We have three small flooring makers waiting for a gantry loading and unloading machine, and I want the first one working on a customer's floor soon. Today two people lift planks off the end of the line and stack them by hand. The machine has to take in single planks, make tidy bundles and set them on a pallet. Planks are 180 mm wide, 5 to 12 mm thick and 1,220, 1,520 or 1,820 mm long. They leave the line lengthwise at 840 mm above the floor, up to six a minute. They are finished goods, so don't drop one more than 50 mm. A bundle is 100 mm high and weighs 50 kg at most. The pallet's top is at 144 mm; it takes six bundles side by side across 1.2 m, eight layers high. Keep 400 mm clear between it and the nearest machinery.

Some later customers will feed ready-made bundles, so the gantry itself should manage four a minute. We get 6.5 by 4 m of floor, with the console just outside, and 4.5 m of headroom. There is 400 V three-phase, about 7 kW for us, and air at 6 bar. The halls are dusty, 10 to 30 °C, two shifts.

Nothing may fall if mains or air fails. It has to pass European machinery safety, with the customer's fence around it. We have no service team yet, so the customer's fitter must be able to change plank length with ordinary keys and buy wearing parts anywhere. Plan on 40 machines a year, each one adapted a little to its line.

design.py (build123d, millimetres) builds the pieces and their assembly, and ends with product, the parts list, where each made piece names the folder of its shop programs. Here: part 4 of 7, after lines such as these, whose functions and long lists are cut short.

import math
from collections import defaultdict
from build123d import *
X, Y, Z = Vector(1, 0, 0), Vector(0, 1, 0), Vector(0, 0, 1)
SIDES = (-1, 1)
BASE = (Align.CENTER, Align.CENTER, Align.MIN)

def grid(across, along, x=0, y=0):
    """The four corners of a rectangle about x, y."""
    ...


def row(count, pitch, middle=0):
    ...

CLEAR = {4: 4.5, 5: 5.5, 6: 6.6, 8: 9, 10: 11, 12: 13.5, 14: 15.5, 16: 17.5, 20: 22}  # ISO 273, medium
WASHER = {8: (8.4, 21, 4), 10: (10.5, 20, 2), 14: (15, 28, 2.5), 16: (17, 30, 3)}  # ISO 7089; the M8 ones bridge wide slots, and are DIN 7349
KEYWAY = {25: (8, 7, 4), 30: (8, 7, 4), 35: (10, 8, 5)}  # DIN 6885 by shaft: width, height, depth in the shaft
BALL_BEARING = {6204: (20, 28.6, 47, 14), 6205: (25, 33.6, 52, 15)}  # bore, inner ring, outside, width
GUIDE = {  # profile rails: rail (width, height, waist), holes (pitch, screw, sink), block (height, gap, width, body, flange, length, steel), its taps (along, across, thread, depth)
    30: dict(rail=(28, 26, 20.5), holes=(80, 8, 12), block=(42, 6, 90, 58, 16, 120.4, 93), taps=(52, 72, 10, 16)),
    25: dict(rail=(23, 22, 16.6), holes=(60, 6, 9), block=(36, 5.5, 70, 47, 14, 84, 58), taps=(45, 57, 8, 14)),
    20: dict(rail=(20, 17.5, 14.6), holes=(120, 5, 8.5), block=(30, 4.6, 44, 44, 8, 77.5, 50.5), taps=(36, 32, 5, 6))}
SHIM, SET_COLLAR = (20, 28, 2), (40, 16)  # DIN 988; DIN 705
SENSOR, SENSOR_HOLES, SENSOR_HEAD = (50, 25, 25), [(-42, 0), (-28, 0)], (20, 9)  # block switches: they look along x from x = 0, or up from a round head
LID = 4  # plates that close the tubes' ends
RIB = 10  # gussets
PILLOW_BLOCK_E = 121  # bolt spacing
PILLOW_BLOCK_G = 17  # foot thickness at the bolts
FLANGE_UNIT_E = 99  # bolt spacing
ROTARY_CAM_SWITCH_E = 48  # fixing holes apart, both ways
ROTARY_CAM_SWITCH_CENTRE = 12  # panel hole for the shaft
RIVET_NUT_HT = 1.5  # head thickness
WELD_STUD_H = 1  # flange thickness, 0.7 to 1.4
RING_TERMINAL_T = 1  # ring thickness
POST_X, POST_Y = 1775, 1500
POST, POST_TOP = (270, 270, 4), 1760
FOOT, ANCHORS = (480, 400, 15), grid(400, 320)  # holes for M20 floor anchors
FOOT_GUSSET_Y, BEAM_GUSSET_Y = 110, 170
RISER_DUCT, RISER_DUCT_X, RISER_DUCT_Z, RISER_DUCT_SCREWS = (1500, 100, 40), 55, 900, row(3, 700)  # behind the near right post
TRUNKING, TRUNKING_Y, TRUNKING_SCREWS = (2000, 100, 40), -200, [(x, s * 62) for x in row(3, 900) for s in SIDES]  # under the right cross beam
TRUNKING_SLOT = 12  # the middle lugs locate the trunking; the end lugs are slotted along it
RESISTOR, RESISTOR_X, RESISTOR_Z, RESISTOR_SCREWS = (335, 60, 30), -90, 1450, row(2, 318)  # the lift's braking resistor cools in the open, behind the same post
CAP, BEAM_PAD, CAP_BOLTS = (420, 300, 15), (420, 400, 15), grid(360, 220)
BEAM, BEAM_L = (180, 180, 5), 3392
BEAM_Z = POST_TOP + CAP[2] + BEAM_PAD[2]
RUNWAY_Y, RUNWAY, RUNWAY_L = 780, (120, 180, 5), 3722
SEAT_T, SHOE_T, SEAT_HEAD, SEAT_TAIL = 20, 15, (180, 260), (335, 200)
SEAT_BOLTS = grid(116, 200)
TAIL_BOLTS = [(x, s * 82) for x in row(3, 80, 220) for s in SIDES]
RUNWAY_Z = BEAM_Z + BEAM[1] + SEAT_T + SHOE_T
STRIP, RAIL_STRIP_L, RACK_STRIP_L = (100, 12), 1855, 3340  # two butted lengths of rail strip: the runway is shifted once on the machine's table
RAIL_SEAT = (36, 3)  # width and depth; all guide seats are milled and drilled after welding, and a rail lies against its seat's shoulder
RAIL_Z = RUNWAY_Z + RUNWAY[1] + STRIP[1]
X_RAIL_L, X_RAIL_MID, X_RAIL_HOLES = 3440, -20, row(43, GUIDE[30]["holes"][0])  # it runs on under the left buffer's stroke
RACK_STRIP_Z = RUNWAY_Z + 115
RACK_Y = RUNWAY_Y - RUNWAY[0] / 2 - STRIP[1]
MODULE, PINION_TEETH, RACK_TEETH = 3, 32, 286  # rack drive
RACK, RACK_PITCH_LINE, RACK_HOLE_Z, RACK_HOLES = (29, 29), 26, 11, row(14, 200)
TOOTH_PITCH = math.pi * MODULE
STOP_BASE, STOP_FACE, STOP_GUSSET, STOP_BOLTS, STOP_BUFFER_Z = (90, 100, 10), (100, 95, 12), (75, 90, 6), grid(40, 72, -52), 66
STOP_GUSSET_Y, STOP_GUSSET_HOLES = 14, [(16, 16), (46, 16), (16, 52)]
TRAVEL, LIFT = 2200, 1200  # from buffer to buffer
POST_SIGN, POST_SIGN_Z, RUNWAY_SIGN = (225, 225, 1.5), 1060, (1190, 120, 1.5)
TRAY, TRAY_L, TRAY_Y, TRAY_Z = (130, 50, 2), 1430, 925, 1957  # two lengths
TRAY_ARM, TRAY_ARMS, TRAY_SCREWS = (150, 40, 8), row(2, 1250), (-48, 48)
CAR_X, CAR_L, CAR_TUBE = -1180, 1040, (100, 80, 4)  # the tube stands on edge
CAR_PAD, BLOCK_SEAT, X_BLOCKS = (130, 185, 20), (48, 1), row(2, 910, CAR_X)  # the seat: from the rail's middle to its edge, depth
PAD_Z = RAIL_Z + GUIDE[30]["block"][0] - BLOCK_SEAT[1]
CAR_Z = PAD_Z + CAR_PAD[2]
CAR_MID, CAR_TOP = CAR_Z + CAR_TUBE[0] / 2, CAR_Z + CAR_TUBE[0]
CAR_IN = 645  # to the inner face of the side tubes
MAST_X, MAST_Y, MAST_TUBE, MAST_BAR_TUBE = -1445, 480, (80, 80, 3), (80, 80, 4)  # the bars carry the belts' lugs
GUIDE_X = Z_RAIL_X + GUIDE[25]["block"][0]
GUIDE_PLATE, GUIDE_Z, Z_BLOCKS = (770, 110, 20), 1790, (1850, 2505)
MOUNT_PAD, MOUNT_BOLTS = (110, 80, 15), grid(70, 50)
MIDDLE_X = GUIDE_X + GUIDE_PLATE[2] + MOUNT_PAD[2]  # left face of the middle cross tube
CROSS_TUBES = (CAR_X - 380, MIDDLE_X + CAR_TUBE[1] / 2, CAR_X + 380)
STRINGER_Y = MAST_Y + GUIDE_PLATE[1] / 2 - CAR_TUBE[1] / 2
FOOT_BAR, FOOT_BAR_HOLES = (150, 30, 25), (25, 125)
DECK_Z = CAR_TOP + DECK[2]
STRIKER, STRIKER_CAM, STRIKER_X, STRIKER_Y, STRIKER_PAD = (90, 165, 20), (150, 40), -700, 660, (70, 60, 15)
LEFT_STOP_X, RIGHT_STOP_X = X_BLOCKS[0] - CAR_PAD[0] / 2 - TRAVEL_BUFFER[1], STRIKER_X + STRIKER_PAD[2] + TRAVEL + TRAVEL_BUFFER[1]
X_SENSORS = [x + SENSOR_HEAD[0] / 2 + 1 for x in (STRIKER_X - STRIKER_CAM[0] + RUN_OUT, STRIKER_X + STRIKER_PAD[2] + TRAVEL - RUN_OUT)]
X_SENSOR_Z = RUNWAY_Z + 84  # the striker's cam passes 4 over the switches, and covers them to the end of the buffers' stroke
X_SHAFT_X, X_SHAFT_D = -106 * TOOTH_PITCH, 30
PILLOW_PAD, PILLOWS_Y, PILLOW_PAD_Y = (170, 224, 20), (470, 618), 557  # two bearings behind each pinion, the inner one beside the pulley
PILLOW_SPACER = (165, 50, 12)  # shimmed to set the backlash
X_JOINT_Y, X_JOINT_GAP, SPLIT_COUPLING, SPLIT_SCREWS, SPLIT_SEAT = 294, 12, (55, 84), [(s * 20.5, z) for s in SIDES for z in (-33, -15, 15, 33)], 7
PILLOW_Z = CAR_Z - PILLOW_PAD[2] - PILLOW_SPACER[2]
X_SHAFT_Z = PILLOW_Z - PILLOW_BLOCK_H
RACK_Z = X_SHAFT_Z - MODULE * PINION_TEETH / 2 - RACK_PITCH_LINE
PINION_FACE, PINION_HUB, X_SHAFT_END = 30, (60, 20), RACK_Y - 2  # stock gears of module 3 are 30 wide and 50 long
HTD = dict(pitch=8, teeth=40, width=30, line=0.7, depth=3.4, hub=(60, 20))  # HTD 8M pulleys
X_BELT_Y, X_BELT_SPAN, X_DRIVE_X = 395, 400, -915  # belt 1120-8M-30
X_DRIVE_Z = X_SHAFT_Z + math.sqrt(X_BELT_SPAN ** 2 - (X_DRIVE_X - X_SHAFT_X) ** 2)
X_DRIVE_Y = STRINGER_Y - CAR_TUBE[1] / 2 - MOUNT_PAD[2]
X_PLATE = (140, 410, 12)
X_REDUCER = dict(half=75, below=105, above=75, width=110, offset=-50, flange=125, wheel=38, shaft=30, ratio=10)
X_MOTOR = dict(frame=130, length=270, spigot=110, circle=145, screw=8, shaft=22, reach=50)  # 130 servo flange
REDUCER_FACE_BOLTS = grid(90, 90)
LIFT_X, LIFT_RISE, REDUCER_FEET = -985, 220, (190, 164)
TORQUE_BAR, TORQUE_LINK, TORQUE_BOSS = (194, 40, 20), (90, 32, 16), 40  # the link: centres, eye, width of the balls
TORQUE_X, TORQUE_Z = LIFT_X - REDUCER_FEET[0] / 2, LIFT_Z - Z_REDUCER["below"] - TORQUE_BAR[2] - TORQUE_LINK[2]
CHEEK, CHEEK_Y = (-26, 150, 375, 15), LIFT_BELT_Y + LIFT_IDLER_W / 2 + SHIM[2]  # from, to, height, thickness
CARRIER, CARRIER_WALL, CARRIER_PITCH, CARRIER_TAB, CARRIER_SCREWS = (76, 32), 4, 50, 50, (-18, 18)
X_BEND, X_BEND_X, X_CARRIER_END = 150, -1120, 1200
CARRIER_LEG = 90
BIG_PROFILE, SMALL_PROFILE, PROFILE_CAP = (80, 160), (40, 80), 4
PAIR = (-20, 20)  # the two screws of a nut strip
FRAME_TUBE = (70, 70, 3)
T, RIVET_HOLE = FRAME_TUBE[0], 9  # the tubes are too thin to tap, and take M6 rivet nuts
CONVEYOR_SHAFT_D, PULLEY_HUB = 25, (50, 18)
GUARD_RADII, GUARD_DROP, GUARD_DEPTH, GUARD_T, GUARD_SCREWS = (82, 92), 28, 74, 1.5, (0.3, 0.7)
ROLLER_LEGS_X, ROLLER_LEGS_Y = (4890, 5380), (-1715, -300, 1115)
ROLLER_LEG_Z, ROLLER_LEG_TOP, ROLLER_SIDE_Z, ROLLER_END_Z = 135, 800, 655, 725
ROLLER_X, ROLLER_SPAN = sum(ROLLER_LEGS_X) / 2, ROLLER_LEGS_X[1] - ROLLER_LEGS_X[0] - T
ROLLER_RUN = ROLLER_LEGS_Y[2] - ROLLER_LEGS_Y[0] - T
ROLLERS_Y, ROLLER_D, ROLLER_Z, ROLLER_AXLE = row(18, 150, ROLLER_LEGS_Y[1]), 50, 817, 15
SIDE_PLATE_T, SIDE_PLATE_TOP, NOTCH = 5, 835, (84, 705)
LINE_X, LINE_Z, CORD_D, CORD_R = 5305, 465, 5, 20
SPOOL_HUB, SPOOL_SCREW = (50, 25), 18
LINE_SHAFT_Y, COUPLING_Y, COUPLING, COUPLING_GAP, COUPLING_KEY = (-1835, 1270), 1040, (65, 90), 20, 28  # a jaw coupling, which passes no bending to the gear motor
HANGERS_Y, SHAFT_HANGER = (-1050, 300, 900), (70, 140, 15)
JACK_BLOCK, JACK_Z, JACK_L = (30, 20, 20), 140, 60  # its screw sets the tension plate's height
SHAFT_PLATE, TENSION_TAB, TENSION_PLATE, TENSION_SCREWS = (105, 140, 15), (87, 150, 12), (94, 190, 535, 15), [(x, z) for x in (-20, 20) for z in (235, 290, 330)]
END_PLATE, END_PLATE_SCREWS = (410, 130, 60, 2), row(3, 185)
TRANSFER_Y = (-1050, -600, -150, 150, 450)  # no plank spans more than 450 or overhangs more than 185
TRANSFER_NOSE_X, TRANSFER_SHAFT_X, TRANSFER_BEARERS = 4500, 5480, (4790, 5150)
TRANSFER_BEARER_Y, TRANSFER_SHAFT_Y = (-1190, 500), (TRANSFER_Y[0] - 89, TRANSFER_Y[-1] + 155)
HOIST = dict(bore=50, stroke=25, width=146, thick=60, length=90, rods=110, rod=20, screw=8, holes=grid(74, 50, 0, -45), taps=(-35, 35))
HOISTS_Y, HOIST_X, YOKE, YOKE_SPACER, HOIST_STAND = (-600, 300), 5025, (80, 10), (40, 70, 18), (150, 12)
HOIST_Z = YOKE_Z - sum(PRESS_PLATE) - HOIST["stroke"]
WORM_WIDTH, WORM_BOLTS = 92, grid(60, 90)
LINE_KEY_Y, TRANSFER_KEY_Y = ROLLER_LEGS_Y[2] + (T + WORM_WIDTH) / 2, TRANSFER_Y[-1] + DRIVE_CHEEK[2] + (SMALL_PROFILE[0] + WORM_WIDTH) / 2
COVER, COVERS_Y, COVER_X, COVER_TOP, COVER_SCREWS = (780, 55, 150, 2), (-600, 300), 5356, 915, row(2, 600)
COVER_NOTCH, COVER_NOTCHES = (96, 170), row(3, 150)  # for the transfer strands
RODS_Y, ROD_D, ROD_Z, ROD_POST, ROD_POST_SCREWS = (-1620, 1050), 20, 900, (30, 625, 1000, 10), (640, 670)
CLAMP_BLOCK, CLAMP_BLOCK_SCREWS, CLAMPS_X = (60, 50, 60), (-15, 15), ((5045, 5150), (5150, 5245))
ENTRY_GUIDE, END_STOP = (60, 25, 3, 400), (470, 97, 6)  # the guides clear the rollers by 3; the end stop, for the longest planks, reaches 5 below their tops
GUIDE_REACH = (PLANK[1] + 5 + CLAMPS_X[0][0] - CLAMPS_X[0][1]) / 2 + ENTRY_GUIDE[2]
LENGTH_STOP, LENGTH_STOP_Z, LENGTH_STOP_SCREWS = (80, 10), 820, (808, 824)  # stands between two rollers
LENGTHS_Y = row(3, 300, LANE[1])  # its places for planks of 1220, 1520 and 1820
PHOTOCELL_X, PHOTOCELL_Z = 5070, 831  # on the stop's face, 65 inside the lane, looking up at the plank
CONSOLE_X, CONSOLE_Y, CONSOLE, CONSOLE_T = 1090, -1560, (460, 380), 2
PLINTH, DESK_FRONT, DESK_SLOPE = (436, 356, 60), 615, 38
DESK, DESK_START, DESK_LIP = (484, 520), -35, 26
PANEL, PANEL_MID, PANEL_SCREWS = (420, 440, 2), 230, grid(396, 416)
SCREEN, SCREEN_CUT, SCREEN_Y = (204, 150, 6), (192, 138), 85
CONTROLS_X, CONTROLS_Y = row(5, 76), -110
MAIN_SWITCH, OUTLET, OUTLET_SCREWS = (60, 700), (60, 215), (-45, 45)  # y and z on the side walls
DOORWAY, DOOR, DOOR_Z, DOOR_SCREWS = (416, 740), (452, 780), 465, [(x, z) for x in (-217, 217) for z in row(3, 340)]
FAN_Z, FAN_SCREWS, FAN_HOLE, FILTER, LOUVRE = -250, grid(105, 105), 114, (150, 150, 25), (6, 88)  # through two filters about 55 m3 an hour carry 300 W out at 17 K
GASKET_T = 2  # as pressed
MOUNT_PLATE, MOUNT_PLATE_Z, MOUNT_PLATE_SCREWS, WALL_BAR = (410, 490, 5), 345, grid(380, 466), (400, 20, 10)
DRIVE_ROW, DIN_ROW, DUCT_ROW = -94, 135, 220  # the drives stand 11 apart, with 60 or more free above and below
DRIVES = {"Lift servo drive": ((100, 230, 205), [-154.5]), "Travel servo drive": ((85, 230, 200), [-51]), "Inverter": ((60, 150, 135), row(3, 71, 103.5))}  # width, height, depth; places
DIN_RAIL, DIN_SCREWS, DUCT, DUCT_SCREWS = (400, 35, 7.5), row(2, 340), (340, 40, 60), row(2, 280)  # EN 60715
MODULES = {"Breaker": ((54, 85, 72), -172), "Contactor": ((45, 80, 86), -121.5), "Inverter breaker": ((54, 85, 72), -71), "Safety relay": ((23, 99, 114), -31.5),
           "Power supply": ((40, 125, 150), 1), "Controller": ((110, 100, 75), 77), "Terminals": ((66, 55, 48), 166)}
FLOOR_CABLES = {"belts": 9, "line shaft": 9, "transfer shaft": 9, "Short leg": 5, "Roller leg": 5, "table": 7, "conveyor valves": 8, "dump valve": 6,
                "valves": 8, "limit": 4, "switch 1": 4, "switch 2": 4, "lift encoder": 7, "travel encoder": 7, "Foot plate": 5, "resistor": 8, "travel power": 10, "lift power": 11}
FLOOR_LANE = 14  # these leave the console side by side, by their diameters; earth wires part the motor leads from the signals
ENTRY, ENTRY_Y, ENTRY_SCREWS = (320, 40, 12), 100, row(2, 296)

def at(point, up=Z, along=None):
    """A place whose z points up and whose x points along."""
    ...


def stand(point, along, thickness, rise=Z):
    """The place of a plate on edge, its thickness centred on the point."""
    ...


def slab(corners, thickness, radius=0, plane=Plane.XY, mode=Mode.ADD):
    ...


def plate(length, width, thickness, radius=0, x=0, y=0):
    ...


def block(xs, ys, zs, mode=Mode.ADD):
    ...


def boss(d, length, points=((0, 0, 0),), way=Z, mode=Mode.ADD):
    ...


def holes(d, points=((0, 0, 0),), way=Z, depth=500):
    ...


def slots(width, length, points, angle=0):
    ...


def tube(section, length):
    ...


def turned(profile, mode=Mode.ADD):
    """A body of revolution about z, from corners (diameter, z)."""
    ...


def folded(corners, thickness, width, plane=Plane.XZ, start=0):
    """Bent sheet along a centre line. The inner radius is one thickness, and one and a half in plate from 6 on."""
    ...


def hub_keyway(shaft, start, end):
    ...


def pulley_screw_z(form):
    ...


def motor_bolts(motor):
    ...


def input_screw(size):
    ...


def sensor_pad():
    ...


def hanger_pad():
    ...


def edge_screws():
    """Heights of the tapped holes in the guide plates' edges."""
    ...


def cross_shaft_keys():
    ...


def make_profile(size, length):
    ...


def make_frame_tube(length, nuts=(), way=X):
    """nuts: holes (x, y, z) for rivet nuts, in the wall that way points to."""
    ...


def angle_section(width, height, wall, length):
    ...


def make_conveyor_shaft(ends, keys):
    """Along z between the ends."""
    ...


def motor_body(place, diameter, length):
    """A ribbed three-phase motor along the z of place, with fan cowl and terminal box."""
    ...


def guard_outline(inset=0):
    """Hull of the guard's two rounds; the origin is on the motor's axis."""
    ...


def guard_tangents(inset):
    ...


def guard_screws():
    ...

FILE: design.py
def make_guard_face():
    with BuildPart() as face:
        extrude(guard_outline(), amount=GUARD_T, dir=Z)
        holes(CLEAR[6], guard_screws())
    return face.part


def make_guard_rim():
    _, (start, end) = guard_tangents(GUARD_T / 2)[1]
    with BuildPart() as rim:
        extrude(guard_outline(), amount=GUARD_DEPTH, dir=Z)
        extrude(guard_outline(GUARD_T), amount=GUARD_DEPTH, dir=Z, mode=Mode.SUBTRACT)
        with Locations(at((start + end) / 2, Z, end - start)):
            Box(0.4, 10, GUARD_DEPTH, align=BASE, mode=Mode.SUBTRACT)  # the welded seam
    return rim.part


def make_guard_web():
    (_, left), (_, right) = guard_tangents(GUARD_T)
    with BuildPart() as web:
        slab([low + (high - low) * f for (high, low), f in zip((left, right, right, left), (0.2, 0.2, 0.8, 0.8))], GUARD_T)
        holes(CLEAR[6], guard_screws())
    return web.part


def make_guard_post():
    length = GUARD_DEPTH - GUARD_T
    with BuildPart() as post:
        boss(12, length)
        holes(6, depth=14)
        holes(6, [(0, 0, length)], -Z, 14)
    return post.part


# ---------------------------------------------------------------- Roller conveyor
def make_roller_leg():
    return make_frame_tube(ROLLER_LEG_TOP - LID - ROLLER_LEG_Z)


def make_middle_leg():
    return make_frame_tube(ROLLER_SIDE_Z - T / 2 - ROLLER_LEG_Z)


def make_roller_low_rail():
    return make_frame_tube(ROLLER_LEGS_Y[1] - ROLLER_LEGS_Y[0] - T)


def make_roller_beam(side):
    """Its x points up, its y to +x of the machine."""
    start = ROLLER_LEGS_Y[0] + T / 2
    with BuildPart() as beam:
        tube(FRAME_TUBE, ROLLER_RUN)
        holes(RIVET_HOLE, [(z - ROLLER_SIDE_Z, 0, y - start) for y in RODS_Y for z in ROD_POST_SCREWS], side * Y)
        if side > 0:
            holes(RIVET_HOLE, [(0, COVER_X + 35 - ROLLER_LEGS_X[1], middle + y - start) for middle in COVERS_Y for y in COVER_SCREWS], X)
    return beam.part


def make_left_roller_beam():
    return make_roller_beam(-1)


def make_right_roller_beam():
    return make_roller_beam(1)


def make_roller_cross_tube():
    return make_frame_tube(ROLLER_SPAN)


def make_roller_end_tube():
    return make_frame_tube(ROLLER_SPAN, [(0, -10, ROLLER_SPAN / 2 + x) for x in END_PLATE_SCREWS], -X)


def make_roller_side_plate():
    low = ROLLER_SIDE_Z - T / 2 + 10
    with BuildPart() as side:
        plate(ROLLER_RUN - 10, SIDE_PLATE_TOP - low, SIDE_PLATE_T, 0, ROLLER_LEGS_Y[1], (SIDE_PLATE_TOP + low) / 2)
        for y in TRANSFER_Y:
            slab(grid(NOTCH[0], 300, y, NOTCH[1] + 150), SIDE_PLATE_T, 6, mode=Mode.SUBTRACT)
        holes(CLEAR[8], [(y, ROLLER_Z) for y in ROLLERS_Y])
        holes(CLEAR[6], [(y + LENGTH_STOP[1] / 2, z) for y in LENGTHS_Y for z in LENGTH_STOP_SCREWS])
    return side.part


def make_length_stop():
    half = ROLLER_SPAN / 2 - SIDE_PLATE_T
    with BuildPart() as stop:
        plate(2 * half, *LENGTH_STOP)
        holes(5, [(PHOTOCELL_X - ROLLER_X, PHOTOCELL_Z - LENGTH_STOP_Z + z) for z, _ in SENSOR_HOLES])
        for side in SIDES:
            holes(6, [(side * half, z - LENGTH_STOP_Z, LENGTH_STOP[1] / 2) for z in LENGTH_STOP_SCREWS], -side * X, 12)
    return stop.part


def make_roller():
    half, groove = ROLLER_SPAN / 2 - SIDE_PLATE_T - 4, LINE_X - ROLLER_X
    root, mouth = 2 * CORD_R - CORD_D, CORD_D / 2 + 3.5
    with BuildPart() as roller:
        turned([(ROLLER_AXLE + 0.2, -half), (ROLLER_D - 3, -half), (ROLLER_D, 1.5 - half), (ROLLER_D, groove - mouth), (root, groove - mouth + 2.5), (root, groove + mouth - 2.5),
                (ROLLER_D, groove + mouth), (ROLLER_D, half - 1.5), (ROLLER_D - 3, half), (ROLLER_AXLE + 0.2, half)])
        holes(ROLLER_D - 3, [(0, 0, 15 - half)], depth=half + groove - 30)
    return roller.part


def make_roller_axle():
    half = ROLLER_SPAN / 2 - SIDE_PLATE_T
    with BuildPart() as axle:
        boss(ROLLER_AXLE, 2 * half, [(0, 0, -half)])
        for side in SIDES:
            boss(ROLLER_AXLE + 5, 2, [(0, 0, side * (half - 3.8))], side * Z)  # the bearings' collars
            holes(8, [(0, 0, side * half)], -side * Z, 16)
    return axle.part


def make_spool():
    groove, (hub, end) = [(2 * CORD_R - CORD_D, 3.5), (44, 6), (44, 8)], SPOOL_HUB
    with BuildPart() as spool:
        turned([(CONVEYOR_SHAFT_D, -8), *[(d, -z) for d, z in reversed(groove)], *groove, (hub, 11), (hub, end), (CONVEYOR_SHAFT_D, end)])
        holes(8, [(0, 0, SPOOL_SCREW)], X)
    return spool.part

def coupling_key(side):
    return COUPLING_Y + side * (COUPLING_GAP / 2 + 4 + COUPLING_KEY / 2), COUPLING_KEY


def make_line_shaft():
    return make_conveyor_shaft((LINE_SHAFT_Y[0], COUPLING_Y - COUPLING_GAP / 2), [coupling_key(-1)])


def make_stub_shaft():
    return make_conveyor_shaft((COUPLING_Y + COUPLING_GAP / 2, LINE_SHAFT_Y[1]), [coupling_key(1), (LINE_KEY_Y, 40)])


def make_shaft_coupling():
    diameter, length = COUPLING
    with BuildPart() as coupling:
        Cylinder(diameter / 2, length)
        with PolarLocations(diameter / 2, 8, 22.5):
            Box(2, 9, COUPLING_GAP - 4, mode=Mode.SUBTRACT)  # the spider shows between the jaws
        holes(CONVEYOR_SHAFT_D, [(0, 0, -length / 2)])
        hub_keyway(CONVEYOR_SHAFT_D, -length / 2, length / 2)
        holes(8, [(0, 0, coupling_key(side)[0] - COUPLING_Y) for side in SIDES], X)
    return coupling.part


def make_transfer_shaft():
    return make_conveyor_shaft(TRANSFER_SHAFT_Y, [(TRANSFER_KEY_Y, 40)])


def make_worm_motor_case():
    with BuildPart() as case:
        plate(110, 130, WORM_WIDTH, 12, 0, 8)
        boss(76, 85, [(0, 50, WORM_WIDTH / 2)], X)
        motor_body(at((85, 50, WORM_WIDTH / 2), X, Y), 124, 200)
        holes(50.2)
        holes(72, [(0, 0, 30)], depth=32)
        holes(CLEAR[8], WORM_BOLTS)
    return case.part


def make_worm_motor_output():
    with BuildPart() as output:
        boss(50, WORM_WIDTH + 18, [(0, 0, 2)])
        boss(70, 30, [(0, 0, 31)])
        holes(CONVEYOR_SHAFT_D)
        hub_keyway(CONVEYOR_SHAFT_D, 0, WORM_WIDTH + 20)
        holes(8, [(0, 0, WORM_WIDTH + 11)], -X)
    return output.part


def make_set_collar():
    with BuildPart() as collar:
        boss(*SET_COLLAR)
        holes(CONVEYOR_SHAFT_D)
        holes(8, [(0, 0, SET_COLLAR[1] / 2)], X)
    return collar.part


def make_link_pulley():
    with BuildPart() as pulley:
        turned([(CONVEYOR_SHAFT_D, -18), (50, -18), (50, 0), (110, 0), (110, 3), (88, 6), (88, 10), (110, 13), (110, 16), (80, 16), (76, 10), (CONVEYOR_SHAFT_D, 10)])
        holes(8, [(0, 0, -9)], X)
    return pulley.part


def make_shaft_plate():
    with BuildPart() as hanger:
        plate(*SHAFT_PLATE, 0, ROLLER_LEGS_X[1] - T / 2 - LINE_X - SHAFT_PLATE[0] / 2)
        holes(CONVEYOR_SHAFT_D + 10)
        holes(14, [(0, s * FLANGE_UNIT_E / 2) for s in SIDES])
        holes(8, WORM_BOLTS)
    return hanger.part


def make_shaft_hanger():
    (width, height, thickness), beam, top = SHAFT_HANGER, ROLLER_LEGS_X[1] - LINE_X, ROLLER_SIDE_Z - T / 2 - LINE_Z
    with BuildPart() as hanger:
        slab([(-width / 2, -height / 2), (width / 2, -height / 2), (beam + 25, top), (beam - 25, top), (-width / 2, height / 2)], thickness)
        holes(CONVEYOR_SHAFT_D + 10)
        holes(14, [(0, s * FLANGE_UNIT_E / 2) for s in SIDES])
    return hanger.part


def make_jack_block():
    width, depth, height = JACK_BLOCK
    with BuildPart() as lug:
        plate(width, depth, height, 0, 0, -depth / 2)
        holes(8, [(0, -depth / 2)])
    return lug.part


def make_tension_tab():
    with BuildPart() as tab:
        plate(*TENSION_TAB, 0, ROLLER_LEGS_X[1] - T / 2 - LINE_X - TENSION_TAB[0] / 2, ROLLER_LEG_Z + T + TENSION_TAB[1] / 2)
        holes(8, TENSION_SCREWS)
    return tab.part


def make_tension_plate():
    width, low, high, thickness = TENSION_PLATE
    with BuildPart() as mount:
        plate(width, high - low, thickness, 25, 0, (low + high) / 2)
        holes(CONVEYOR_SHAFT_D + 5, [(0, LINE_Z)])
        holes(14, [(0, LINE_Z + s * FLANGE_UNIT_E / 2) for s in SIDES])
        slots(CLEAR[8] + 2, 21, TENSION_SCREWS, 90)
    return mount.part


def make_end_plate():
    length, height, lip, thickness = END_PLATE
    with BuildPart() as cover:
        folded([(-thickness / 2, 0), (-thickness / 2, height), (lip, height)], thickness, length, Plane.YZ, -length / 2)
        holes(CLEAR[6], [(x, 0, T / 2 - 10) for x in END_PLATE_SCREWS], -Y)
    return cover.part


def make_side_cover():
    length, foot, roof, thickness = COVER
    height = COVER_TOP - ROLLER_SIDE_Z - T / 2 - RIVET_NUT_HT - thickness / 2
    with BuildPart() as cover:
        folded([(foot, thickness / 2), (thickness / 2, thickness / 2), (thickness / 2, height), (roof, height), (roof, height - 25)], thickness, length, start=-length / 2)
        for y in COVER_NOTCHES:
            block((0, foot), (y - COVER_NOTCH[0] / 2, y + COVER_NOTCH[0] / 2), (0, COVER_NOTCH[1]), Mode.SUBTRACT)
        holes(CLEAR[6], [(35, y) for y in COVER_SCREWS], depth=thickness)
    return cover.part


def make_transfer_bearer():
    return make_profile(SMALL_PROFILE, TRANSFER_BEARER_Y[1] - TRANSFER_BEARER_Y[0])


def make_yoke():
    with BuildPart() as yoke:
        plate(TRANSFER_BEARERS[1] - TRANSFER_BEARERS[0] + 50, *YOKE, 5, sum(TRANSFER_BEARERS) / 2 - HOIST_X)
        holes(CLEAR[8], [(x - HOIST_X, y) for x in TRANSFER_BEARERS for y in PAIR] + [(x, 0) for x in HOIST["taps"]])
    return yoke.part


def make_yoke_spacer():
    width, length, thickness = YOKE_SPACER
    with BuildPart() as spacer:
        plate(length, width, thickness)
        holes(CLEAR[8], [(x, 0) for x in PAIR])
    return spacer.part


def make_cylinder_stand():
    low = ROLLER_LEG_Z + T
    with BuildPart() as post:
        plate(HOIST_STAND[0], HOIST_Z - low, HOIST_STAND[1], 0, 0, (low - HOIST_Z) / 2)
        holes(HOIST["screw"], HOIST["holes"])
    return post.part


def make_upright_bar(high):
    width, low, _, thickness = ROD_POST
    with BuildPart() as post:
        plate(high - low, width, thickness, 0, (low + high) / 2)
        holes(CLEAR[6], [(z, 0) for z in ROD_POST_SCREWS])
        holes(CLEAR[8], [(ROD_Z, 0)])
    return post.part


def make_rod_post():
    return make_upright_bar(ROD_POST[2])


def make_short_rod_post():
    return make_upright_bar(ROD_Z + ROD_POST[0] / 2)


def make_cross_rod():
    half = ROLLER_SPAN / 2 + T + RIVET_NUT_HT
    with BuildPart() as rod:
        boss(ROD_D, 2 * half, [(0, 0, -half)])
        for side in SIDES:
            holes(8, [(0, 0, side * half)], -side * Z, 22)
    return rod.part


def make_guide_clamp():
    length, width, height = CLAMP_BLOCK
    with BuildPart() as clamp:
        Box(length, width, height)
        holes(ROD_D + 0.5, [(-length / 2, 0, 0)], X)
        holes(8)
        holes(6, [(0, y, -height / 2) for y in CLAMP_BLOCK_SCREWS], depth=14)
        holes(6, [(x, -width / 2, 17) for x in CLAMP_BLOCK_SCREWS], Y, 14)
    return clamp.part


def make_entry_guide():
    with BuildPart() as guide:
        angle_section(*ENTRY_GUIDE)
        holes(CLEAR[6], [(GUIDE_REACH, 0, s * (ENTRY_GUIDE[3] / 2 - 60) + z) for s in SIDES for z in CLAMP_BLOCK_SCREWS], Y)
    return guide.part


def make_end_stop():
    with BuildPart() as stop:
        plate(*END_STOP, 4, 0, ROLLER_Z + ROLLER_D / 2 - 5 + END_STOP[1] / 2 - ROD_Z)
        holes(CLEAR[6], [(middle - ROLLER_X + x, 17) for middle in CLAMPS_X[1] for x in CLAMP_BLOCK_SCREWS])
    return stop.part


# ---------------------------------------------------------------- Console
def desk_height(y):
    return DESK_FRONT + (y + CONSOLE[1] / 2) * math.tan(math.radians(DESK_SLOPE))


def make_console_shell():
    x, y, bend = (CONSOLE[0] - CONSOLE_T) / 2, CONSOLE[1] / 2, 3 * CONSOLE_T
    with BuildPart() as shell:
        folded([(-x, y), (-x, CONSOLE_T / 2 - y), (x, CONSOLE_T / 2 - y), (x, y)], CONSOLE_T, desk_height(y) - PLINTH[2], Plane.XY, PLINTH[2])
        slab([(-y, DESK_FRONT), (bend - y, DESK_FRONT), (bend - y, desk_height(bend - y)), (y, desk_height(y)), (y, 1000), (-y, 1000)], 600, plane=Plane.YZ.offset(-300), mode=Mode.SUBTRACT)
        holes(ROTARY_CAM_SWITCH_CENTRE + 0.5, [(0, *MAIN_SWITCH)], X)
        holes(CLEAR[4], [(0, *p) for p in grid(ROTARY_CAM_SWITCH_E, ROTARY_CAM_SWITCH_E, *MAIN_SWITCH)], X)
        slab(grid(34, 66, *OUTLET), -300, 3, Plane.YZ, Mode.SUBTRACT)
        holes(CLEAR[5], [(0, OUTLET[0], OUTLET[1] + z) for z in OUTLET_SCREWS], -X)
    return shell.part


def make_console_back():
    height = desk_height(CONSOLE[1] / 2) - PLINTH[2]
    with BuildPart() as back:
        plate(CONSOLE[0], height, CONSOLE_T, 0, 0, PLINTH[2] + height / 2 - DOOR_Z)
        slab(grid(*DOORWAY), CONSOLE_T, 8, mode=Mode.SUBTRACT)
        holes(CLEAR[5], DOOR_SCREWS)
    return back.part


def make_console_floor():
    with BuildPart() as floor:
        plate(*CONSOLE, CONSOLE_T, 4)
        slots(24, ENTRY[0] - 52, [(0, ENTRY_Y)])
        holes(CLEAR[5], floor_screws())
    return floor.part


def floor_screws():
    return [(x, ENTRY_Y) for x in ENTRY_SCREWS]


def make_cable_entry():
    with BuildPart() as entry:
        plate(*ENTRY, 5)
        for x, d in zip(row(len(FLOOR_CABLES), FLOOR_LANE), FLOOR_CABLES.values()):
            holes(d + 0.2, [(x, 0)])
        holes(CLEAR[5], [(x, 0) for x in ENTRY_SCREWS])
    return entry.part


def make_plinth():
    # open at the back, where the cables leave
    x, y = (PLINTH[0] - CONSOLE_T) / 2, (PLINTH[1] - CONSOLE_T) / 2
    with BuildPart() as plinth:
        folded([(-x, y), (-x, -y), (x, -y), (x, y)], CONSOLE_T, PLINTH[2] - CONSOLE_T, Plane.XY)
    return plinth.part


def make_desk():
    """Its underside lies on z = 0; y runs up the slope from the shell's front edge."""
    t, x, front, back = CONSOLE_T, (DESK[0] - CONSOLE_T) / 2, DESK_START, DESK_START + DESK[1]
    with BuildPart() as desk:
        folded([(-x, -DESK_LIP), (-x, t / 2), (x, t / 2), (x, -DESK_LIP)], t, DESK[1] - 6 * t, Plane.XZ, 3 * t - back)
        folded([(front, -DESK_LIP), (front, t / 2), (back, t / 2), (back, -DESK_LIP)], t, 2 * x - 6 * t, Plane.YZ, 3 * t - x)
        slab(grid(PANEL[0] - 48, PANEL[1] - 48, 0, PANEL_MID), t, 8, mode=Mode.SUBTRACT)
        holes(CLEAR[5], [(x, PANEL_MID + y) for x, y in PANEL_SCREWS])
    return desk.part


def make_control_panel():
    with BuildPart() as panel:
        plate(*PANEL, 5)
        slab(grid(*SCREEN_CUT, 0, SCREEN_Y), PANEL[2], 1, mode=Mode.SUBTRACT)
        with BuildSketch():  # IEC 60947-5-1 holes, each with its notch
            with Locations(*[(x, CONTROLS_Y) for x in CONTROLS_X]):
                Circle(22.3 / 2)
                Rectangle(3.2, 13, align=(Align.CENTER, Align.MIN))
        extrude(amount=PANEL[2], mode=Mode.SUBTRACT)
        holes(CLEAR[5], PANEL_SCREWS)
    return panel.part


def make_touch_screen():
    with BuildPart() as screen:
        plate(*SCREEN, 5)
        slab(grid(SCREEN_CUT[0] - 1, SCREEN_CUT[1] - 1), -34, 2)
        slab(grid(154, 90, 0, 4), 2, 0, Plane.XY.offset(SCREEN[2] - 2), Mode.SUBTRACT)
    return screen.part


def make_screen_glass():
    with BuildPart() as glass:
        slab(grid(154, 90, 0, 4), 1.5, 0, Plane.XY.offset(SCREEN[2] - 2))
    return glass.part


def make_screen_clamp():
    with BuildPart() as frame:
        slab(grid(SCREEN_CUT[0] + 14, SCREEN_CUT[1] + 14), -8, 3, Plane.XY.offset(-PANEL[2]))
        slab(grid(SCREEN_CUT[0] - 1, SCREEN_CUT[1] - 1), -34, 2, mode=Mode.SUBTRACT)
    return frame.part


def make_console_door():
    with BuildPart() as door:
        plate(*DOOR, CONSOLE_T, 6)
        holes(CLEAR[5], DOOR_SCREWS)
        holes(FAN_HOLE, [(0, side * FAN_Z) for side in SIDES])  # air in below, out above
        holes(CLEAR[4], [(x, side * FAN_Z + z) for side in SIDES for x, z in FAN_SCREWS])
    return door.part


def make_door_gasket():
    with BuildPart() as gasket:
        plate(*DOOR, GASKET_T, 6)
        slab(grid(*DOORWAY), GASKET_T, 8, mode=Mode.SUBTRACT)
        holes(CLEAR[5], DOOR_SCREWS)
    return gasket.part


def make_vent_filter():
    """The mat, which lies behind the louvres, is left off"""
    with BuildPart() as frame:
        plate(*FILTER, 6)
        slots(*LOUVRE, [(0, y) for y in row(13, 9)])
        holes(FAN_HOLE, depth=FILTER[2] - 8)
        holes(CLEAR[4], FAN_SCREWS)
    return frame.part


def make_cabinet_fan():
    with BuildPart() as fan:
        plate(120, 120, 25, 6)
        holes(FAN_HOLE)
        boss(44, 22)
        with PolarLocations(38, 4):
            Box(42, 5, 3, align=BASE)
        with Locations(*[Rot(Z=k * 360 / 7) * Pos(36, 0, 14) * Rot(X=35) for k in range(7)]):
            Box(36, 24, 1.5)
        holes(CLEAR[4], FAN_SCREWS)
    return fan.part


def make_wall_bar():
    with BuildPart() as bar:
        plate(*WALL_BAR)
        holes(6, [(x, 0) for x, _ in MOUNT_PLATE_SCREWS[:2]])
    return bar.part


def drive_screws(name):
    (_, height, _), places = DRIVES[name]
    return [(x, DRIVE_ROW + s * (height / 2 + 7)) for x in places for s in SIDES]


def make_mounting_plate():
    with BuildPart() as back:
        plate(*MOUNT_PLATE, 4)
        holes(CLEAR[6], MOUNT_PLATE_SCREWS)
        holes(5, [p for name in DRIVES for p in drive_screws(name)] + [(x, DIN_ROW) for x in DIN_SCREWS] + [(x, DUCT_ROW) for x in DUCT_SCREWS])
    return back.part


def make_drive(name):
    (width, height, depth), _ = DRIVES[name]
    with BuildPart() as drive:
        plate(width, height, depth, 3)
        plate(24, height + 28, 3, 3)
        with Locations(*[(x, 0, 28) for x in row(width // 10 - 1, 10)]):
            Box(6, height, 44, mode=Mode.SUBTRACT)  # heat sink
        block((8 - width / 2, 26 - width / 2), (15 - height / 2, 0), (depth, depth + 14))  # power terminals
        block((width / 2 - 26, width / 2 - 10), (15 - height / 2, 55 - height / 2), (depth, depth + 10))  # signal plug
        block((-18, 18), (height / 2 - 40, height / 2 - 20), (depth - 1, depth), Mode.SUBTRACT)  # display
        holes(CLEAR[5], [(0, s * (height / 2 + 7)) for s in SIDES])
    return drive.part


def make_module(name):
    """Its back stands 2 off the plate; its clip grips the top-hat rail."""
    (width, height, depth), _ = MODULES[name]
    with BuildPart() as module:
        slab([(-height / 2, 2), (height / 2, 2), (height / 2, 0.7 * depth), (22, 0.7 * depth), (22, depth), (-22, depth), (-22, 0.7 * depth), (-height / 2, 0.7 * depth)], width, plane=Plane.YZ.offset(-width / 2))
        block((-width, width), (0.5 - DIN_RAIL[1] / 2, DIN_RAIL[1] / 2 - 0.5), (0, DIN_RAIL[2]), Mode.SUBTRACT)
        block((-width, width), (-DIN_RAIL[1] / 2, DIN_RAIL[1] / 2), (DIN_RAIL[2] - 1, DIN_RAIL[2]), Mode.SUBTRACT)
        holes(5, [(x, s * (height / 4 + 11), 0.7 * depth) for x in row(width // 11, 10) for s in SIDES], -Z, 5)  # terminal screws
    return module.part


def make_top_hat_rail():
    length, width, height = DIN_RAIL
    half = [(13.5, 0), (13.5, height - 1), (width / 2, height - 1), (width / 2, height), (12.5, height), (12.5, 1)]
    with BuildPart() as rail:
        slab(half + [(-y, z) for y, z in reversed(half)], length, plane=Plane.YZ.offset(-length / 2))
        holes(CLEAR[5], [(x, 0) for x in DIN_SCREWS])
    return rail.part


def make_duct(size, screws):
    length, width, height = size
    with BuildPart() as duct:
        plate(length, width, height)
        block((-length, length), (2 - width / 2, width / 2 - 2), (2, height), Mode.SUBTRACT)
        with Locations(*[(x, 0, 12) for x in row(length // 25 - 1, 25)]):
            Box(12, width, height, align=BASE, mode=Mode.SUBTRACT)
        fixed = screws[len(screws) // 2]  # this round hole locates the duct; the others are slotted along it
        holes(CLEAR[5], [(fixed, 0)])
        slots(CLEAR[5], TRUNKING_SLOT, [(x, 0) for x in screws if x != fixed])
    return duct.part


def make_braking_resistor():
    length, width, height = RESISTOR
    with BuildPart() as resistor:
        plate(length, width, 2)
        plate(length - 34, width, height)
        holes(CLEAR[5], [(x, 0) for x in RESISTOR_SCREWS])
    return resistor.part


def make_supply_socket():
    with BuildPart() as socket:
        plate(46, 104, 4, 4)
        plate(42, 74, 26, 6)
        slab(grid(32, 64), -22, 3)
        holes(CLEAR[5], [(0, z) for z in OUTLET_SCREWS])
    return socket.part


# ---------------------------------------------------------------- Putting it together
PLACES, BODIES, JOINS, JOINTS, COUPLES, STOPS, DRIVEN = defaultdict(list), defaultdict(list), [], [], [], [], []
EARTHS = {}  # the lug on each earthed piece


class Stage:
    """A group that is built aside, in coordinates of its own. It notes each copy's place, body, joins and step."""

    def __init__(self, name, body="frame", place=Location()):
        self.name, self.body, self.place, self.steps = name, body, place, []

    def way(self, direction):
        return [round(v, 6) for v in (self.place * Pos(direction)).position - self.place.position]

    def copy(self, piece, place, body=None):
        PLACES[piece].append(self.place * place)
        name = f"{piece}-{len(PLACES[piece])}"
        BODIES[body or self.body].append(name)
        return name

    def step(self, names, way=Z, travel=100):
        """way is where they come from, a list of moves from their place outward, or "wound"."""
        if isinstance(way, str):
            self.steps.append({"put": names, "in_place": way})
        elif isinstance(way, list):
            self.steps.append({"put": names, "path": [self.way(move) for move in way]})
        else:
            self.steps.append({"put": names, "from": self.way(way), "travel": travel})

    def put(self, piece, place, way=Z, travel=100, body=None, **joins):
        name = self.copy(piece, place, body)
        self.step([name], way, travel)
        JOINS.extend([name, other, kind] for kind, others in joins.items() for other in others)
        return name

    def unit(self, parts, way=Z, travel=100):
        """The parts (piece, place, body) of one bought unit, in one step."""
        names = [self.copy(*part) for part in parts]
        self.step(names, way, travel)
        return names

    def fit(self, piece, points, way=Z, travel=30, body=None, along=None):
        """Like pieces whose z points the way that they come from, one after the other; travel may be a list of moves."""
        return [self.put(piece, at(point, way, along), travel if isinstance(travel, list) else way, travel, body) for point in points]

    def screws(self, d, length, points, way=Z, kind="Screw", washers=False, body=None, travel=None):
        if washers:
            self.fit(f"Washer M{d}", points, way, travel or 30, body)
            points = [Vector(point) + way * WASHER[d][2] for point in points]
        return self.fit(f"{kind} M{d}x{length}", points, way, travel or length + 5, body)

    def take(self, group, way=Z, travel=300):
        self.steps.append({"group": group.name, "steps": group.steps})
        self.step(["@" + group.name], way, travel)


def on(place, points, z=0):
    """Points of a piece's sketch, where they lie once it is placed."""
    return [(place * Pos(x, y, z)).position for x, y in points]


def joint(name, kind, carrier, point, axis, **more):
    JOINTS.append({"name": name, "type": kind, "on": carrier, "moves": more.pop("moves", name), "at": list(point), "axis": list(axis), **more})


def couple(follows, drive, between, **how):
    COUPLES.append({"follows": follows, "drive": drive, "between": between, **how})


def keyed(stage, shaft, length, place, middle, body=None):
    """Lays a key into the shaft at place; the keyway faces the shaft's x."""
    seat = place * at((shaft / 2 - KEYWAY[shaft][2], 0, middle), X, Z)
    return stage.put(f"Key {KEYWAY[shaft][0]}x{length}", seat, Plane(seat).z_dir, 20, body)


def set_screw(stage, place, radius, z, body=None):
    """Screws a set screw down on the key or shaft in the hub at place."""
    return stage.screws(8, 12, on(place, [(radius + 12, 0)], z), Plane(place).x_dir, "Set screw", body=body)


def earth_point(stage, point, way, along, host):
    """A welded stud on a bare spot, with the lug of its earth wire, which leaves along."""
    seat = at(point, way, along)
    stage.put("Earth stud", seat, way, 20, weld=[host])
    EARTHS[host.rsplit("-", 1)[0]] = stage.unit([(part, seat * Pos(0, 0, WELD_STUD_H), None) for part in ("Earth lug", "Earth lug sleeve")], way, 20)[0]
    stage.put("Nut M6", seat * Pos(0, 0, WELD_STUD_H + RING_TERMINAL_T), way, 20)


def idler_group(name, piece, width, place, carrier):
    """An idler with its two bearings pressed in, on a hinge of its own."""
    group = Stage(name, name, place)
    wheel = group.put(piece, Location())
    for z, way in ((0, -Z), (width - BALL_BEARING[6204][3], Z)):
        rings = group.unit([("Idler bearing outer ring", Pos(0, 0, z), name), ("Idler bearing inner ring", Pos(0, 0, z), carrier)], way, 30)
        JOINS.append([rings[0], wheel, "press"])
    joint(name, "hinge", carrier, place.position, group.way(Z))
    return group, wheel


def build_post(name, x, y):
    post = Stage(name, place=Pos(x, y))
    foot = post.put("Foot plate", Location())
    column = post.put("Cable post" if x > 0 > y else "Post", Pos(0, 0, FOOT[2]), weld=[foot])
    cap = post.put("Post cap", Pos(0, 0, POST_TOP), weld=[column])
    for way in (-X, X):
        for side in SIDES:
            post.put("Foot gusset", stand(way * POST[0] / 2 + (0, side * FOOT_GUSSET_Y, FOOT[2]), way, RIB), way, 150, weld=[foot, column])
        post.put("Cap gusset", stand(way * POST[0] / 2 + Z * POST_TOP, way, RIB, -Z), way, 150, weld=[cap, column])
    return post, column


def build_cross_beam(name, side):
    """Its x points into the portal."""
    beam = Stage(name, place=at((side * POST_X, 0, BEAM_Z), Z, -side * X))
    half = BEAM[0] / 2
    girder = beam.put("Cross beam", at((0, -BEAM_L / 2, half), Y, -X))
    for end in SIDES:
        beam.put("Cross beam lid", at((0, end * BEAM_L / 2, half), end * Y), end * Y, weld=[girder])
        pad = beam.put("Beam pad", Pos(0, end * POST_Y, -BEAM_PAD[2]), -Z, weld=[girder])
        for x, y in grid(BEAM[0], 2 * BEAM_GUSSET_Y, 0, end * POST_Y):
            beam.put("Beam gusset", stand((x, y, 0), X * x / half, RIB), weld=[pad, girder], travel=200)
        seat = beam.put("Runway seat", Pos(0, end * RUNWAY_Y, BEAM[1]), weld=[girder])
        beam.put("Seat knee", stand((half, end * RUNWAY_Y, BEAM[1]), X, RIB, -Z), -Z, 200, weld=[seat, girder])
    return beam


def build_runway(name, side):
    runway, y, middle = Stage(name), side * RUNWAY_Y, RUNWAY_Z + RUNWAY[1] / 2
    girder = runway.put("Runway", at((-RUNWAY_L / 2, y, middle), X))
    for end in SIDES:
        runway.put("Runway lid", at((end * RUNWAY_L / 2, y, middle), end * X), end * X, weld=[girder])
        shoe = runway.put("Runway shoe", at((end * POST_X, y, RUNWAY_Z - SHOE_T), Z, -end * X), -Z, weld=[girder])
        for way in (-Y, Y):
            runway.put("Shoe gusset", stand(Vector(end * POST_X, y, RUNWAY_Z) + way * RUNWAY[0] / 2, way, RIB), way, weld=[shoe, girder])
    strip = runway.put("Rail strip", Pos(-RAIL_STRIP_L / 2, y, RAIL_Z - STRIP[1]), weld=[girder])
    runway.put("Right rail strip", Pos(RAIL_STRIP_L / 2, y, RAIL_Z - STRIP[1]), weld=[girder, strip])
    runway.put("Rack strip", stand((0, side * (RACK_Y + STRIP[1] / 2), RACK_STRIP_Z), X, STRIP[1]), -side * Y, weld=[girder])
    for x in [middle + x for middle in row(2, TRAY_L) for x in TRAY_ARMS] if side > 0 else ():
        runway.put("Tray arm", at((x, y + RUNWAY[0] / 2, TRAY_Z), Z, Y), Y, 200, weld=[girder])
    return runway, girder


def fit_stop(machine, name, place):
    """A welded bracket with its buffer, which faces its x."""
    stop = Stage(name, place=place)
    base = stop.put("Stop base", Location())
    face = stop.put("Stop face", stand((-STOP_FACE[2] / 2, 0, STOP_BASE[2]), Y, STOP_FACE[2]), weld=[base])
    for side in SIDES:
        stop.put("Stop gusset", stand((-STOP_FACE[2], side * STOP_GUSSET_Y, STOP_BASE[2]), -X, STOP_GUSSET[2]), weld=[base, face])
    buffer = stop.put("Travel buffer", at((0, 0, STOP_BUFFER_Z), X), X, 30)
    machine.take(stop, Plane(place).z_dir, 150)
    machine.screws(10, 20, on(place, STOP_BOLTS, STOP_BASE[2]), Plane(place).z_dir, travel=120)
    return buffer


def build_portal(machine):
    for side in SIDES:
        for end in SIDES:
            post, column = build_post(f"post {side} {end}", side * POST_X, end * POST_Y)
            machine.take(post)
            if end < 0:  # self-adhesive warning plates
                machine.put("Post sign", at((side * POST_X, -POST_Y - POST[1] / 2, POST_SIGN_Z), -Y), -Y, glue=[column])
        machine.take(build_cross_beam(f"cross beam {side}", side))
        bolts = [p for end in SIDES for p in on(Pos(side * POST_X, end * POST_Y), CAP_BOLTS)]
        machine.screws(16, 50, [p + Z * BEAM_Z for p in bolts], kind="Bolt")
        machine.fit("Nut M16", [p + Z * POST_TOP for p in bolts], -Z, 150)
    for side in SIDES:
        y = side * RUNWAY_Y
        runway, girder = build_runway(f"runway {side}", side)
        machine.take(runway)
        for end in SIDES:
            shoe = at((end * POST_X, y, RUNWAY_Z), Z, -end * X)
            machine.screws(16, 35, on(shoe, SEAT_BOLTS), kind="Bolt", washers=True)
            machine.screws(12, 35, on(shoe, TAIL_BOLTS, -SHOE_T - SEAT_T), -Z, "Bolt")
        if side < 0:
            machine.put("Runway sign", at((0, y - RUNWAY[0] / 2, RUNWAY_Z + RUNWAY[1] / 2), -Y), -Y, glue=[girder])
        machine.put("Travel rail", Pos(X_RAIL_MID, y, RAIL_Z))
        machine.screws(8, 25, [(X_RAIL_MID + x, y, RAIL_Z + GUIDE[30]["rail"][1] - GUIDE[30]["holes"][2]) for x in X_RAIL_HOLES])
        machine.unit([("Travel block", Pos(x, y, RAIL_Z), "carriage") for x in X_BLOCKS], -X, 1300)
        machine.put("Rack", stand((0, side * (RACK_Y - RACK[0] / 2), RACK_Z), X, RACK[0]), -side * Y)
        machine.screws(8, 30, [(x, side * (RACK_Y - RACK[0] + 9), RACK_Z + RACK_HOLE_Z) for x in RACK_HOLES], -side * Y)
    for end in X_SENSORS:
        seat = at((end, RACK_Y, X_SENSOR_Z), -Y)
        machine.put("Travel switch", seat, -Y)
        machine.screws(5, 35, on(seat, SENSOR_HOLES, SENSOR[2]), -Y, "Button screw")
    back = POST[1] / 2 - POST_Y
    duct, resistor = at((POST_X + RISER_DUCT_X, back, RISER_DUCT_Z), Y, Z), at((POST_X + RESISTOR_X, back, RESISTOR_Z), Y, Z)
    machine.put("Riser duct", duct, Y)
    earth_point(machine, (POST_X - 110, back + 30, FOOT[2]), Z, Y, "Foot plate-3")
    machine.screws(5, 8, on(duct, [(z, 0) for z in RISER_DUCT_SCREWS], 2), Y, "Button screw", travel=60)
    machine.put("Braking resistor", resistor, Y)
    machine.screws(5, 8, on(resistor, [(z, 0) for z in RESISTOR_SCREWS], 2), Y, "Button screw", travel=60)
    trunking = at((POST_X, TRUNKING_Y, BEAM_Z), -Z, Y)
    machine.put("Trunking", trunking, -Z)
    machine.screws(5, 8, on(trunking, TRUNKING_SCREWS, 2), -Z, "Button screw", travel=60)
    for middle in row(2, TRAY_L):
        machine.put("Cable tray", Pos(middle, TRAY_Y, TRAY_Z), travel=300)
        machine.screws(6, 10, [(middle + x, TRAY_Y + y, TRAY_Z + TRAY[2]) for x in TRAY_ARMS for y in TRAY_SCREWS], kind="Button screw")


def build_carriage_frame():
    frame, half = Stage("carriage frame", "carriage"), CAR_TUBE[1] / 2
    cross = [frame.put("Carriage cross tube", at((CROSS_TUBES[1], -CAR_IN, CAR_MID), Y, Z))]
    stringers = [frame.put("Stringer", at((CROSS_TUBES[1] + half, side * STRINGER_Y, CAR_MID), X, Z), X, weld=cross) for side in SIDES]
    cross.append(frame.put("Carriage cross tube", at((CROSS_TUBES[2], -CAR_IN, CAR_MID), Y, Z), X, weld=stringers))
    sides = [frame.put("Carriage side", at((CAR_X - CAR_L / 2, side * (CAR_IN + half), CAR_MID), X, Z), side * Y, weld=cross) for side in SIDES]
    end_tube = frame.put("Carriage cross tube", at((CROSS_TUBES[0], -CAR_IN, CAR_MID), Y, Z), travel=150, weld=sides)
    for pad, way in ((sensor_pad(), Z), (hanger_pad(), -Z)):
        frame.put("Tapped pad", pad, way, weld=[end_tube])
    deck = frame.put("Deck", Pos(LIFT_X, 0, CAR_TOP), weld=cross)
    frame.put("Torque boss", Pos(TORQUE_X - TORQUE_LINK[0], 0, DECK_Z), weld=[deck])
    pads = {}
    for side, member, stringer in zip(SIDES, sides, stringers):
        for end, x in zip(SIDES, X_BLOCKS):
            slope = (end * X + Z).normalized()
            frame.put("Carriage lid", at((CAR_X + end * (CAR_L - CAR_TUBE[0]) / 2, side * (CAR_IN + half), CAR_MID), slope, slope.cross(Y)), slope, weld=[member])
            pads[end] = frame.put("Block pad", at((x, side * RUNWAY_Y, PAD_Z), Z, side * X), -Z, weld=[member])
        frame.put("Striker pad", at((X_BLOCKS[0] - CAR_PAD[0] / 2, side * RUNWAY_Y, CAR_Z + STRIKER_PAD[1] / 2), X, Y), weld=[pads[-1]])
        striker = frame.put("Striker", stand((STRIKER_X, side * STRIKER_Y, PAD_Z), -X, STRIKER[2], -Z), -Z, weld=[pads[1]])
        frame.put("Striker pad", at((STRIKER_X, side * (STRIKER_Y + (STRIKER[2] - STRIKER_PAD[1]) / 2), RACK_STRIP_Z), X, Z), X, weld=[striker])
        frame.put("Pillow pad", at((X_SHAFT_X, side * PILLOW_PAD_Y, CAR_Z - PILLOW_PAD[2]), Z, side * X), -Z, weld=[member, stringer])
        frame.put("Mounting pad", at((MIDDLE_X, side * MAST_Y, CAR_MID), -X), -X, weld=cross[:1])
        for z, rise in ((CAR_TOP, Z), (CAR_Z, -Z)):
            frame.put("Foot bar", stand((MIDDLE_X, side * (STRINGER_Y + half - FOOT_BAR[2] / 2), z), X, FOOT_BAR[2], rise), rise, weld=[stringer, cross[0]])
        frame.put("Foot bar", stand((MIDDLE_X, side * (CHEEK_Y - FOOT_BAR[2] / 2), DECK_Z), X, FOOT_BAR[2]), weld=[deck])
    frame.put("Mounting pad", at((X_DRIVE_X, STRINGER_Y - half, CAR_MID), -Y), -Y, weld=stringers[1:])
    frame.put("Tow arm", at((X_BEND_X + CARRIER_LEG + CARRIER_TAB / 2, CAR_IN + CAR_TUBE[1], TRAY_Z + TRAY[2] + CARRIER[1] + 2 * X_BEND), Z, Y), Y, weld=sides[1:])
    return frame


def fit_motor(stage, axis, size, motor, case, rotor):
    """Screws the motor on the flange of the reducer at case."""
    flange = case * at((size["flange"], size["offset"], 0), -X, Z)
    stage.unit([(f"{axis} motor case", flange, None), (f"{axis} motor rotor", flange, rotor)], X, 100)
    stage.screws(motor["screw"], 30 if motor["screw"] < 10 else 35, on(flange, motor_bolts(motor), -16), X)
    way = Plane(flange).y_dir * input_screw(size).Y
    stage.screws(8, 10, [flange.position - X * 35 + way * (motor["shaft"] / 2 + 10)], way, "Set screw", body=rotor, travel=120)
    joint(rotor, "hinge", "carriage", flange.position, X)


def reducer_parts(axis, size, case, output, shaft, rotor):
    flange = case * at((size["flange"], size["offset"], 0), -X, Z)
    return [(f"{axis} reducer case", case, "carriage"), (f"{axis} reducer input", flange, rotor), (f"{axis} reducer output", output, shaft)]

def fit_travel_drive(carriage):
    place = at((X_SHAFT_X, 0, X_SHAFT_Z), Y, -Z)
    shafts = []
    for side, piece, (key, length) in zip(SIDES, ("Cross shaft", "Pulley shaft"), cross_shaft_keys()[::2]):
        shaft = Stage(piece.lower(), "cross shaft")
        shafts.append(shaft.put(piece, place))
        if side > 0:
            keyed(shaft, X_SHAFT_D, length, place, cross_shaft_keys()[1][0])
            wheel = at((X_SHAFT_X, X_BELT_Y, X_SHAFT_Z), -Y, -Z)
            driven = shaft.put("Travel pulley", wheel, -Y, 150)
            set_screw(shaft, wheel, X_SHAFT_D / 2 + 3, pulley_screw_z(HTD))
        feet = [at((X_SHAFT_X, side * y, PILLOW_Z), -Z, -side * X) for y in PILLOWS_Y]
        for foot in feet:
            shaft.unit([("Pillow block housing", foot, "carriage"), ("Pillow block outer ring", foot, "carriage"), ("Pillow block inner ring", foot, None)], side * Y, 300)
        keyed(shaft, X_SHAFT_D, length, place, key)
        wheel = at((X_SHAFT_X, side * X_SHAFT_END, X_SHAFT_Z), -side * Y, -Z)
        shaft.put("Pinion", wheel, side * Y)
        set_screw(shaft, wheel, X_SHAFT_D / 2 + 3, PINION_FACE + PINION_HUB[1] / 2)
        carriage.fit("Pillow spacer", [foot.position + Z * PILLOW_SPACER[2] for foot in feet], -Z)
        carriage.take(shaft, -Z)
        for foot in feet:
            carriage.screws(14, 50, on(foot, [(s * PILLOW_BLOCK_E / 2, 0) for s in SIDES], PILLOW_BLOCK_G), -Z, washers=True)
    drive, mount = Stage("travel drive", "carriage"), at((X_DRIVE_X, X_DRIVE_Y, X_DRIVE_Z), -Y)
    case = mount * Pos(0, 0, -X_REDUCER["width"] / 2)
    drive.unit(reducer_parts("Travel", X_REDUCER, case, case, "travel output", "travel rotor"))
    drive.put("Travel drive plate", mount, -Y)
    drive.screws(8, 25, on(mount, REDUCER_FACE_BOLTS, X_PLATE[2]), -Y)
    wheel = at((X_DRIVE_X, X_BELT_Y, X_DRIVE_Z), -Y)
    keyed(drive, X_SHAFT_D, 40, wheel, 17, "travel output")
    driver = drive.put("Travel pulley", wheel, -Y, body="travel output")
    set_screw(drive, wheel, X_SHAFT_D / 2 + 3, pulley_screw_z(HTD), "travel output")
    fit_motor(drive, "Travel", X_REDUCER, X_MOTOR, case, "travel rotor")
    carriage.take(drive, travel=450)
    carriage.screws(10, 25, on(mount, [(x, y + CAR_MID - X_DRIVE_Z) for x, y in MOUNT_BOLTS], X_PLATE[2]), -Y, washers=True, travel=[-130 * Y, -400 * Z])
    belt = carriage.put("Travel belt", at((X_SHAFT_X, X_BELT_Y, X_SHAFT_Z), Y, Vector(X_DRIVE_X - X_SHAFT_X, 0, X_DRIVE_Z - X_SHAFT_Z).normalized()), "threaded")
    joined = at((X_SHAFT_X, X_JOINT_Y, X_SHAFT_Z), Y, X)
    carriage.put("Coupling body", joined, Z, 60, "cross shaft", clamp=shafts)
    carriage.put("Coupling cap", joined, -Z, 60, "cross shaft", clamp=shafts)
    carriage.screws(6, 20, [(joined * Pos(x, SPLIT_SEAT, z)).position for x, z in SPLIT_SCREWS], -Z, body="cross shaft", travel=40)
    joint("cross shaft", "hinge", "carriage", place.position, Y)
    joint("travel output", "hinge", "carriage", wheel.position, Y)
    couple("cross shaft", "travel", ["Pinion-1", "Rack-1"], ratio=360 / (TOOTH_PITCH * PINION_TEETH))
    couple("travel output", "cross shaft", [driver, driven], belt=belt)
    couple("travel rotor", "travel output", ["Travel reducer input-1", "Travel reducer output-1"], ratio=X_REDUCER["ratio"], unit=True)


def build_carriage(machine):
    carriage = Stage("carriage", "carriage")
    carriage.take(build_carriage_frame())
    fit_travel_drive(carriage)
    for side in SIDES:
        carriage.put("Guide plate", at((GUIDE_X, side * MAST_Y, GUIDE_Z), X, Z), -X, 50)
        carriage.screws(10, 30, [(GUIDE_X, side * MAST_Y + y, CAR_MID + z) for y, z in MOUNT_BOLTS], -X)
        edge = side * (MAST_Y + GUIDE_PLATE[1] / 2)
        for z, rise in ((CAR_TOP, Z), (CAR_Z, -Z)):
            carriage.put("Guide gusset", stand((GUIDE_X - 3, edge + side * RIB / 2, z), X, RIB, rise), rise, 250)
            carriage.screws(10, 30, [Vector(MIDDLE_X + x, edge + side * RIB, z) + rise * FOOT_BAR[1] / 2 for x in FOOT_BAR_HOLES], side * Y)
        carriage.screws(8, 25, [(GUIDE_X + GUIDE_PLATE[2] / 2, edge + side * RIB, z) for z in edge_screws()], side * Y)
    machine.take(carriage, travel=700)
    machine.screws(10, 30, [p for x in X_BLOCKS for side in SIDES for p in on(Pos(x, side * RUNWAY_Y, CAR_Z), grid(*GUIDE[30]["taps"][:2]))], body="carriage")
    for side in SIDES:
        left = fit_stop(machine, f"left stop {side}", Pos(LEFT_STOP_X, side * RUNWAY_Y, RAIL_Z + RAIL_SEAT[1]))
        right = fit_stop(machine, f"right stop {side}", at((RIGHT_STOP_X, side * RACK_Y, RACK_STRIP_Z), -side * Y, -X))
    joint("travel", "slide", "frame", (CAR_X, 0, PAD_Z), X, moves="carriage", range=[0, TRAVEL])
    STOPS.extend([{"joint": "travel", "at": 0, "between": ["Striker pad-3", left]}, {"joint": "travel", "at": TRAVEL, "between": ["Striker pad-4", right]}])
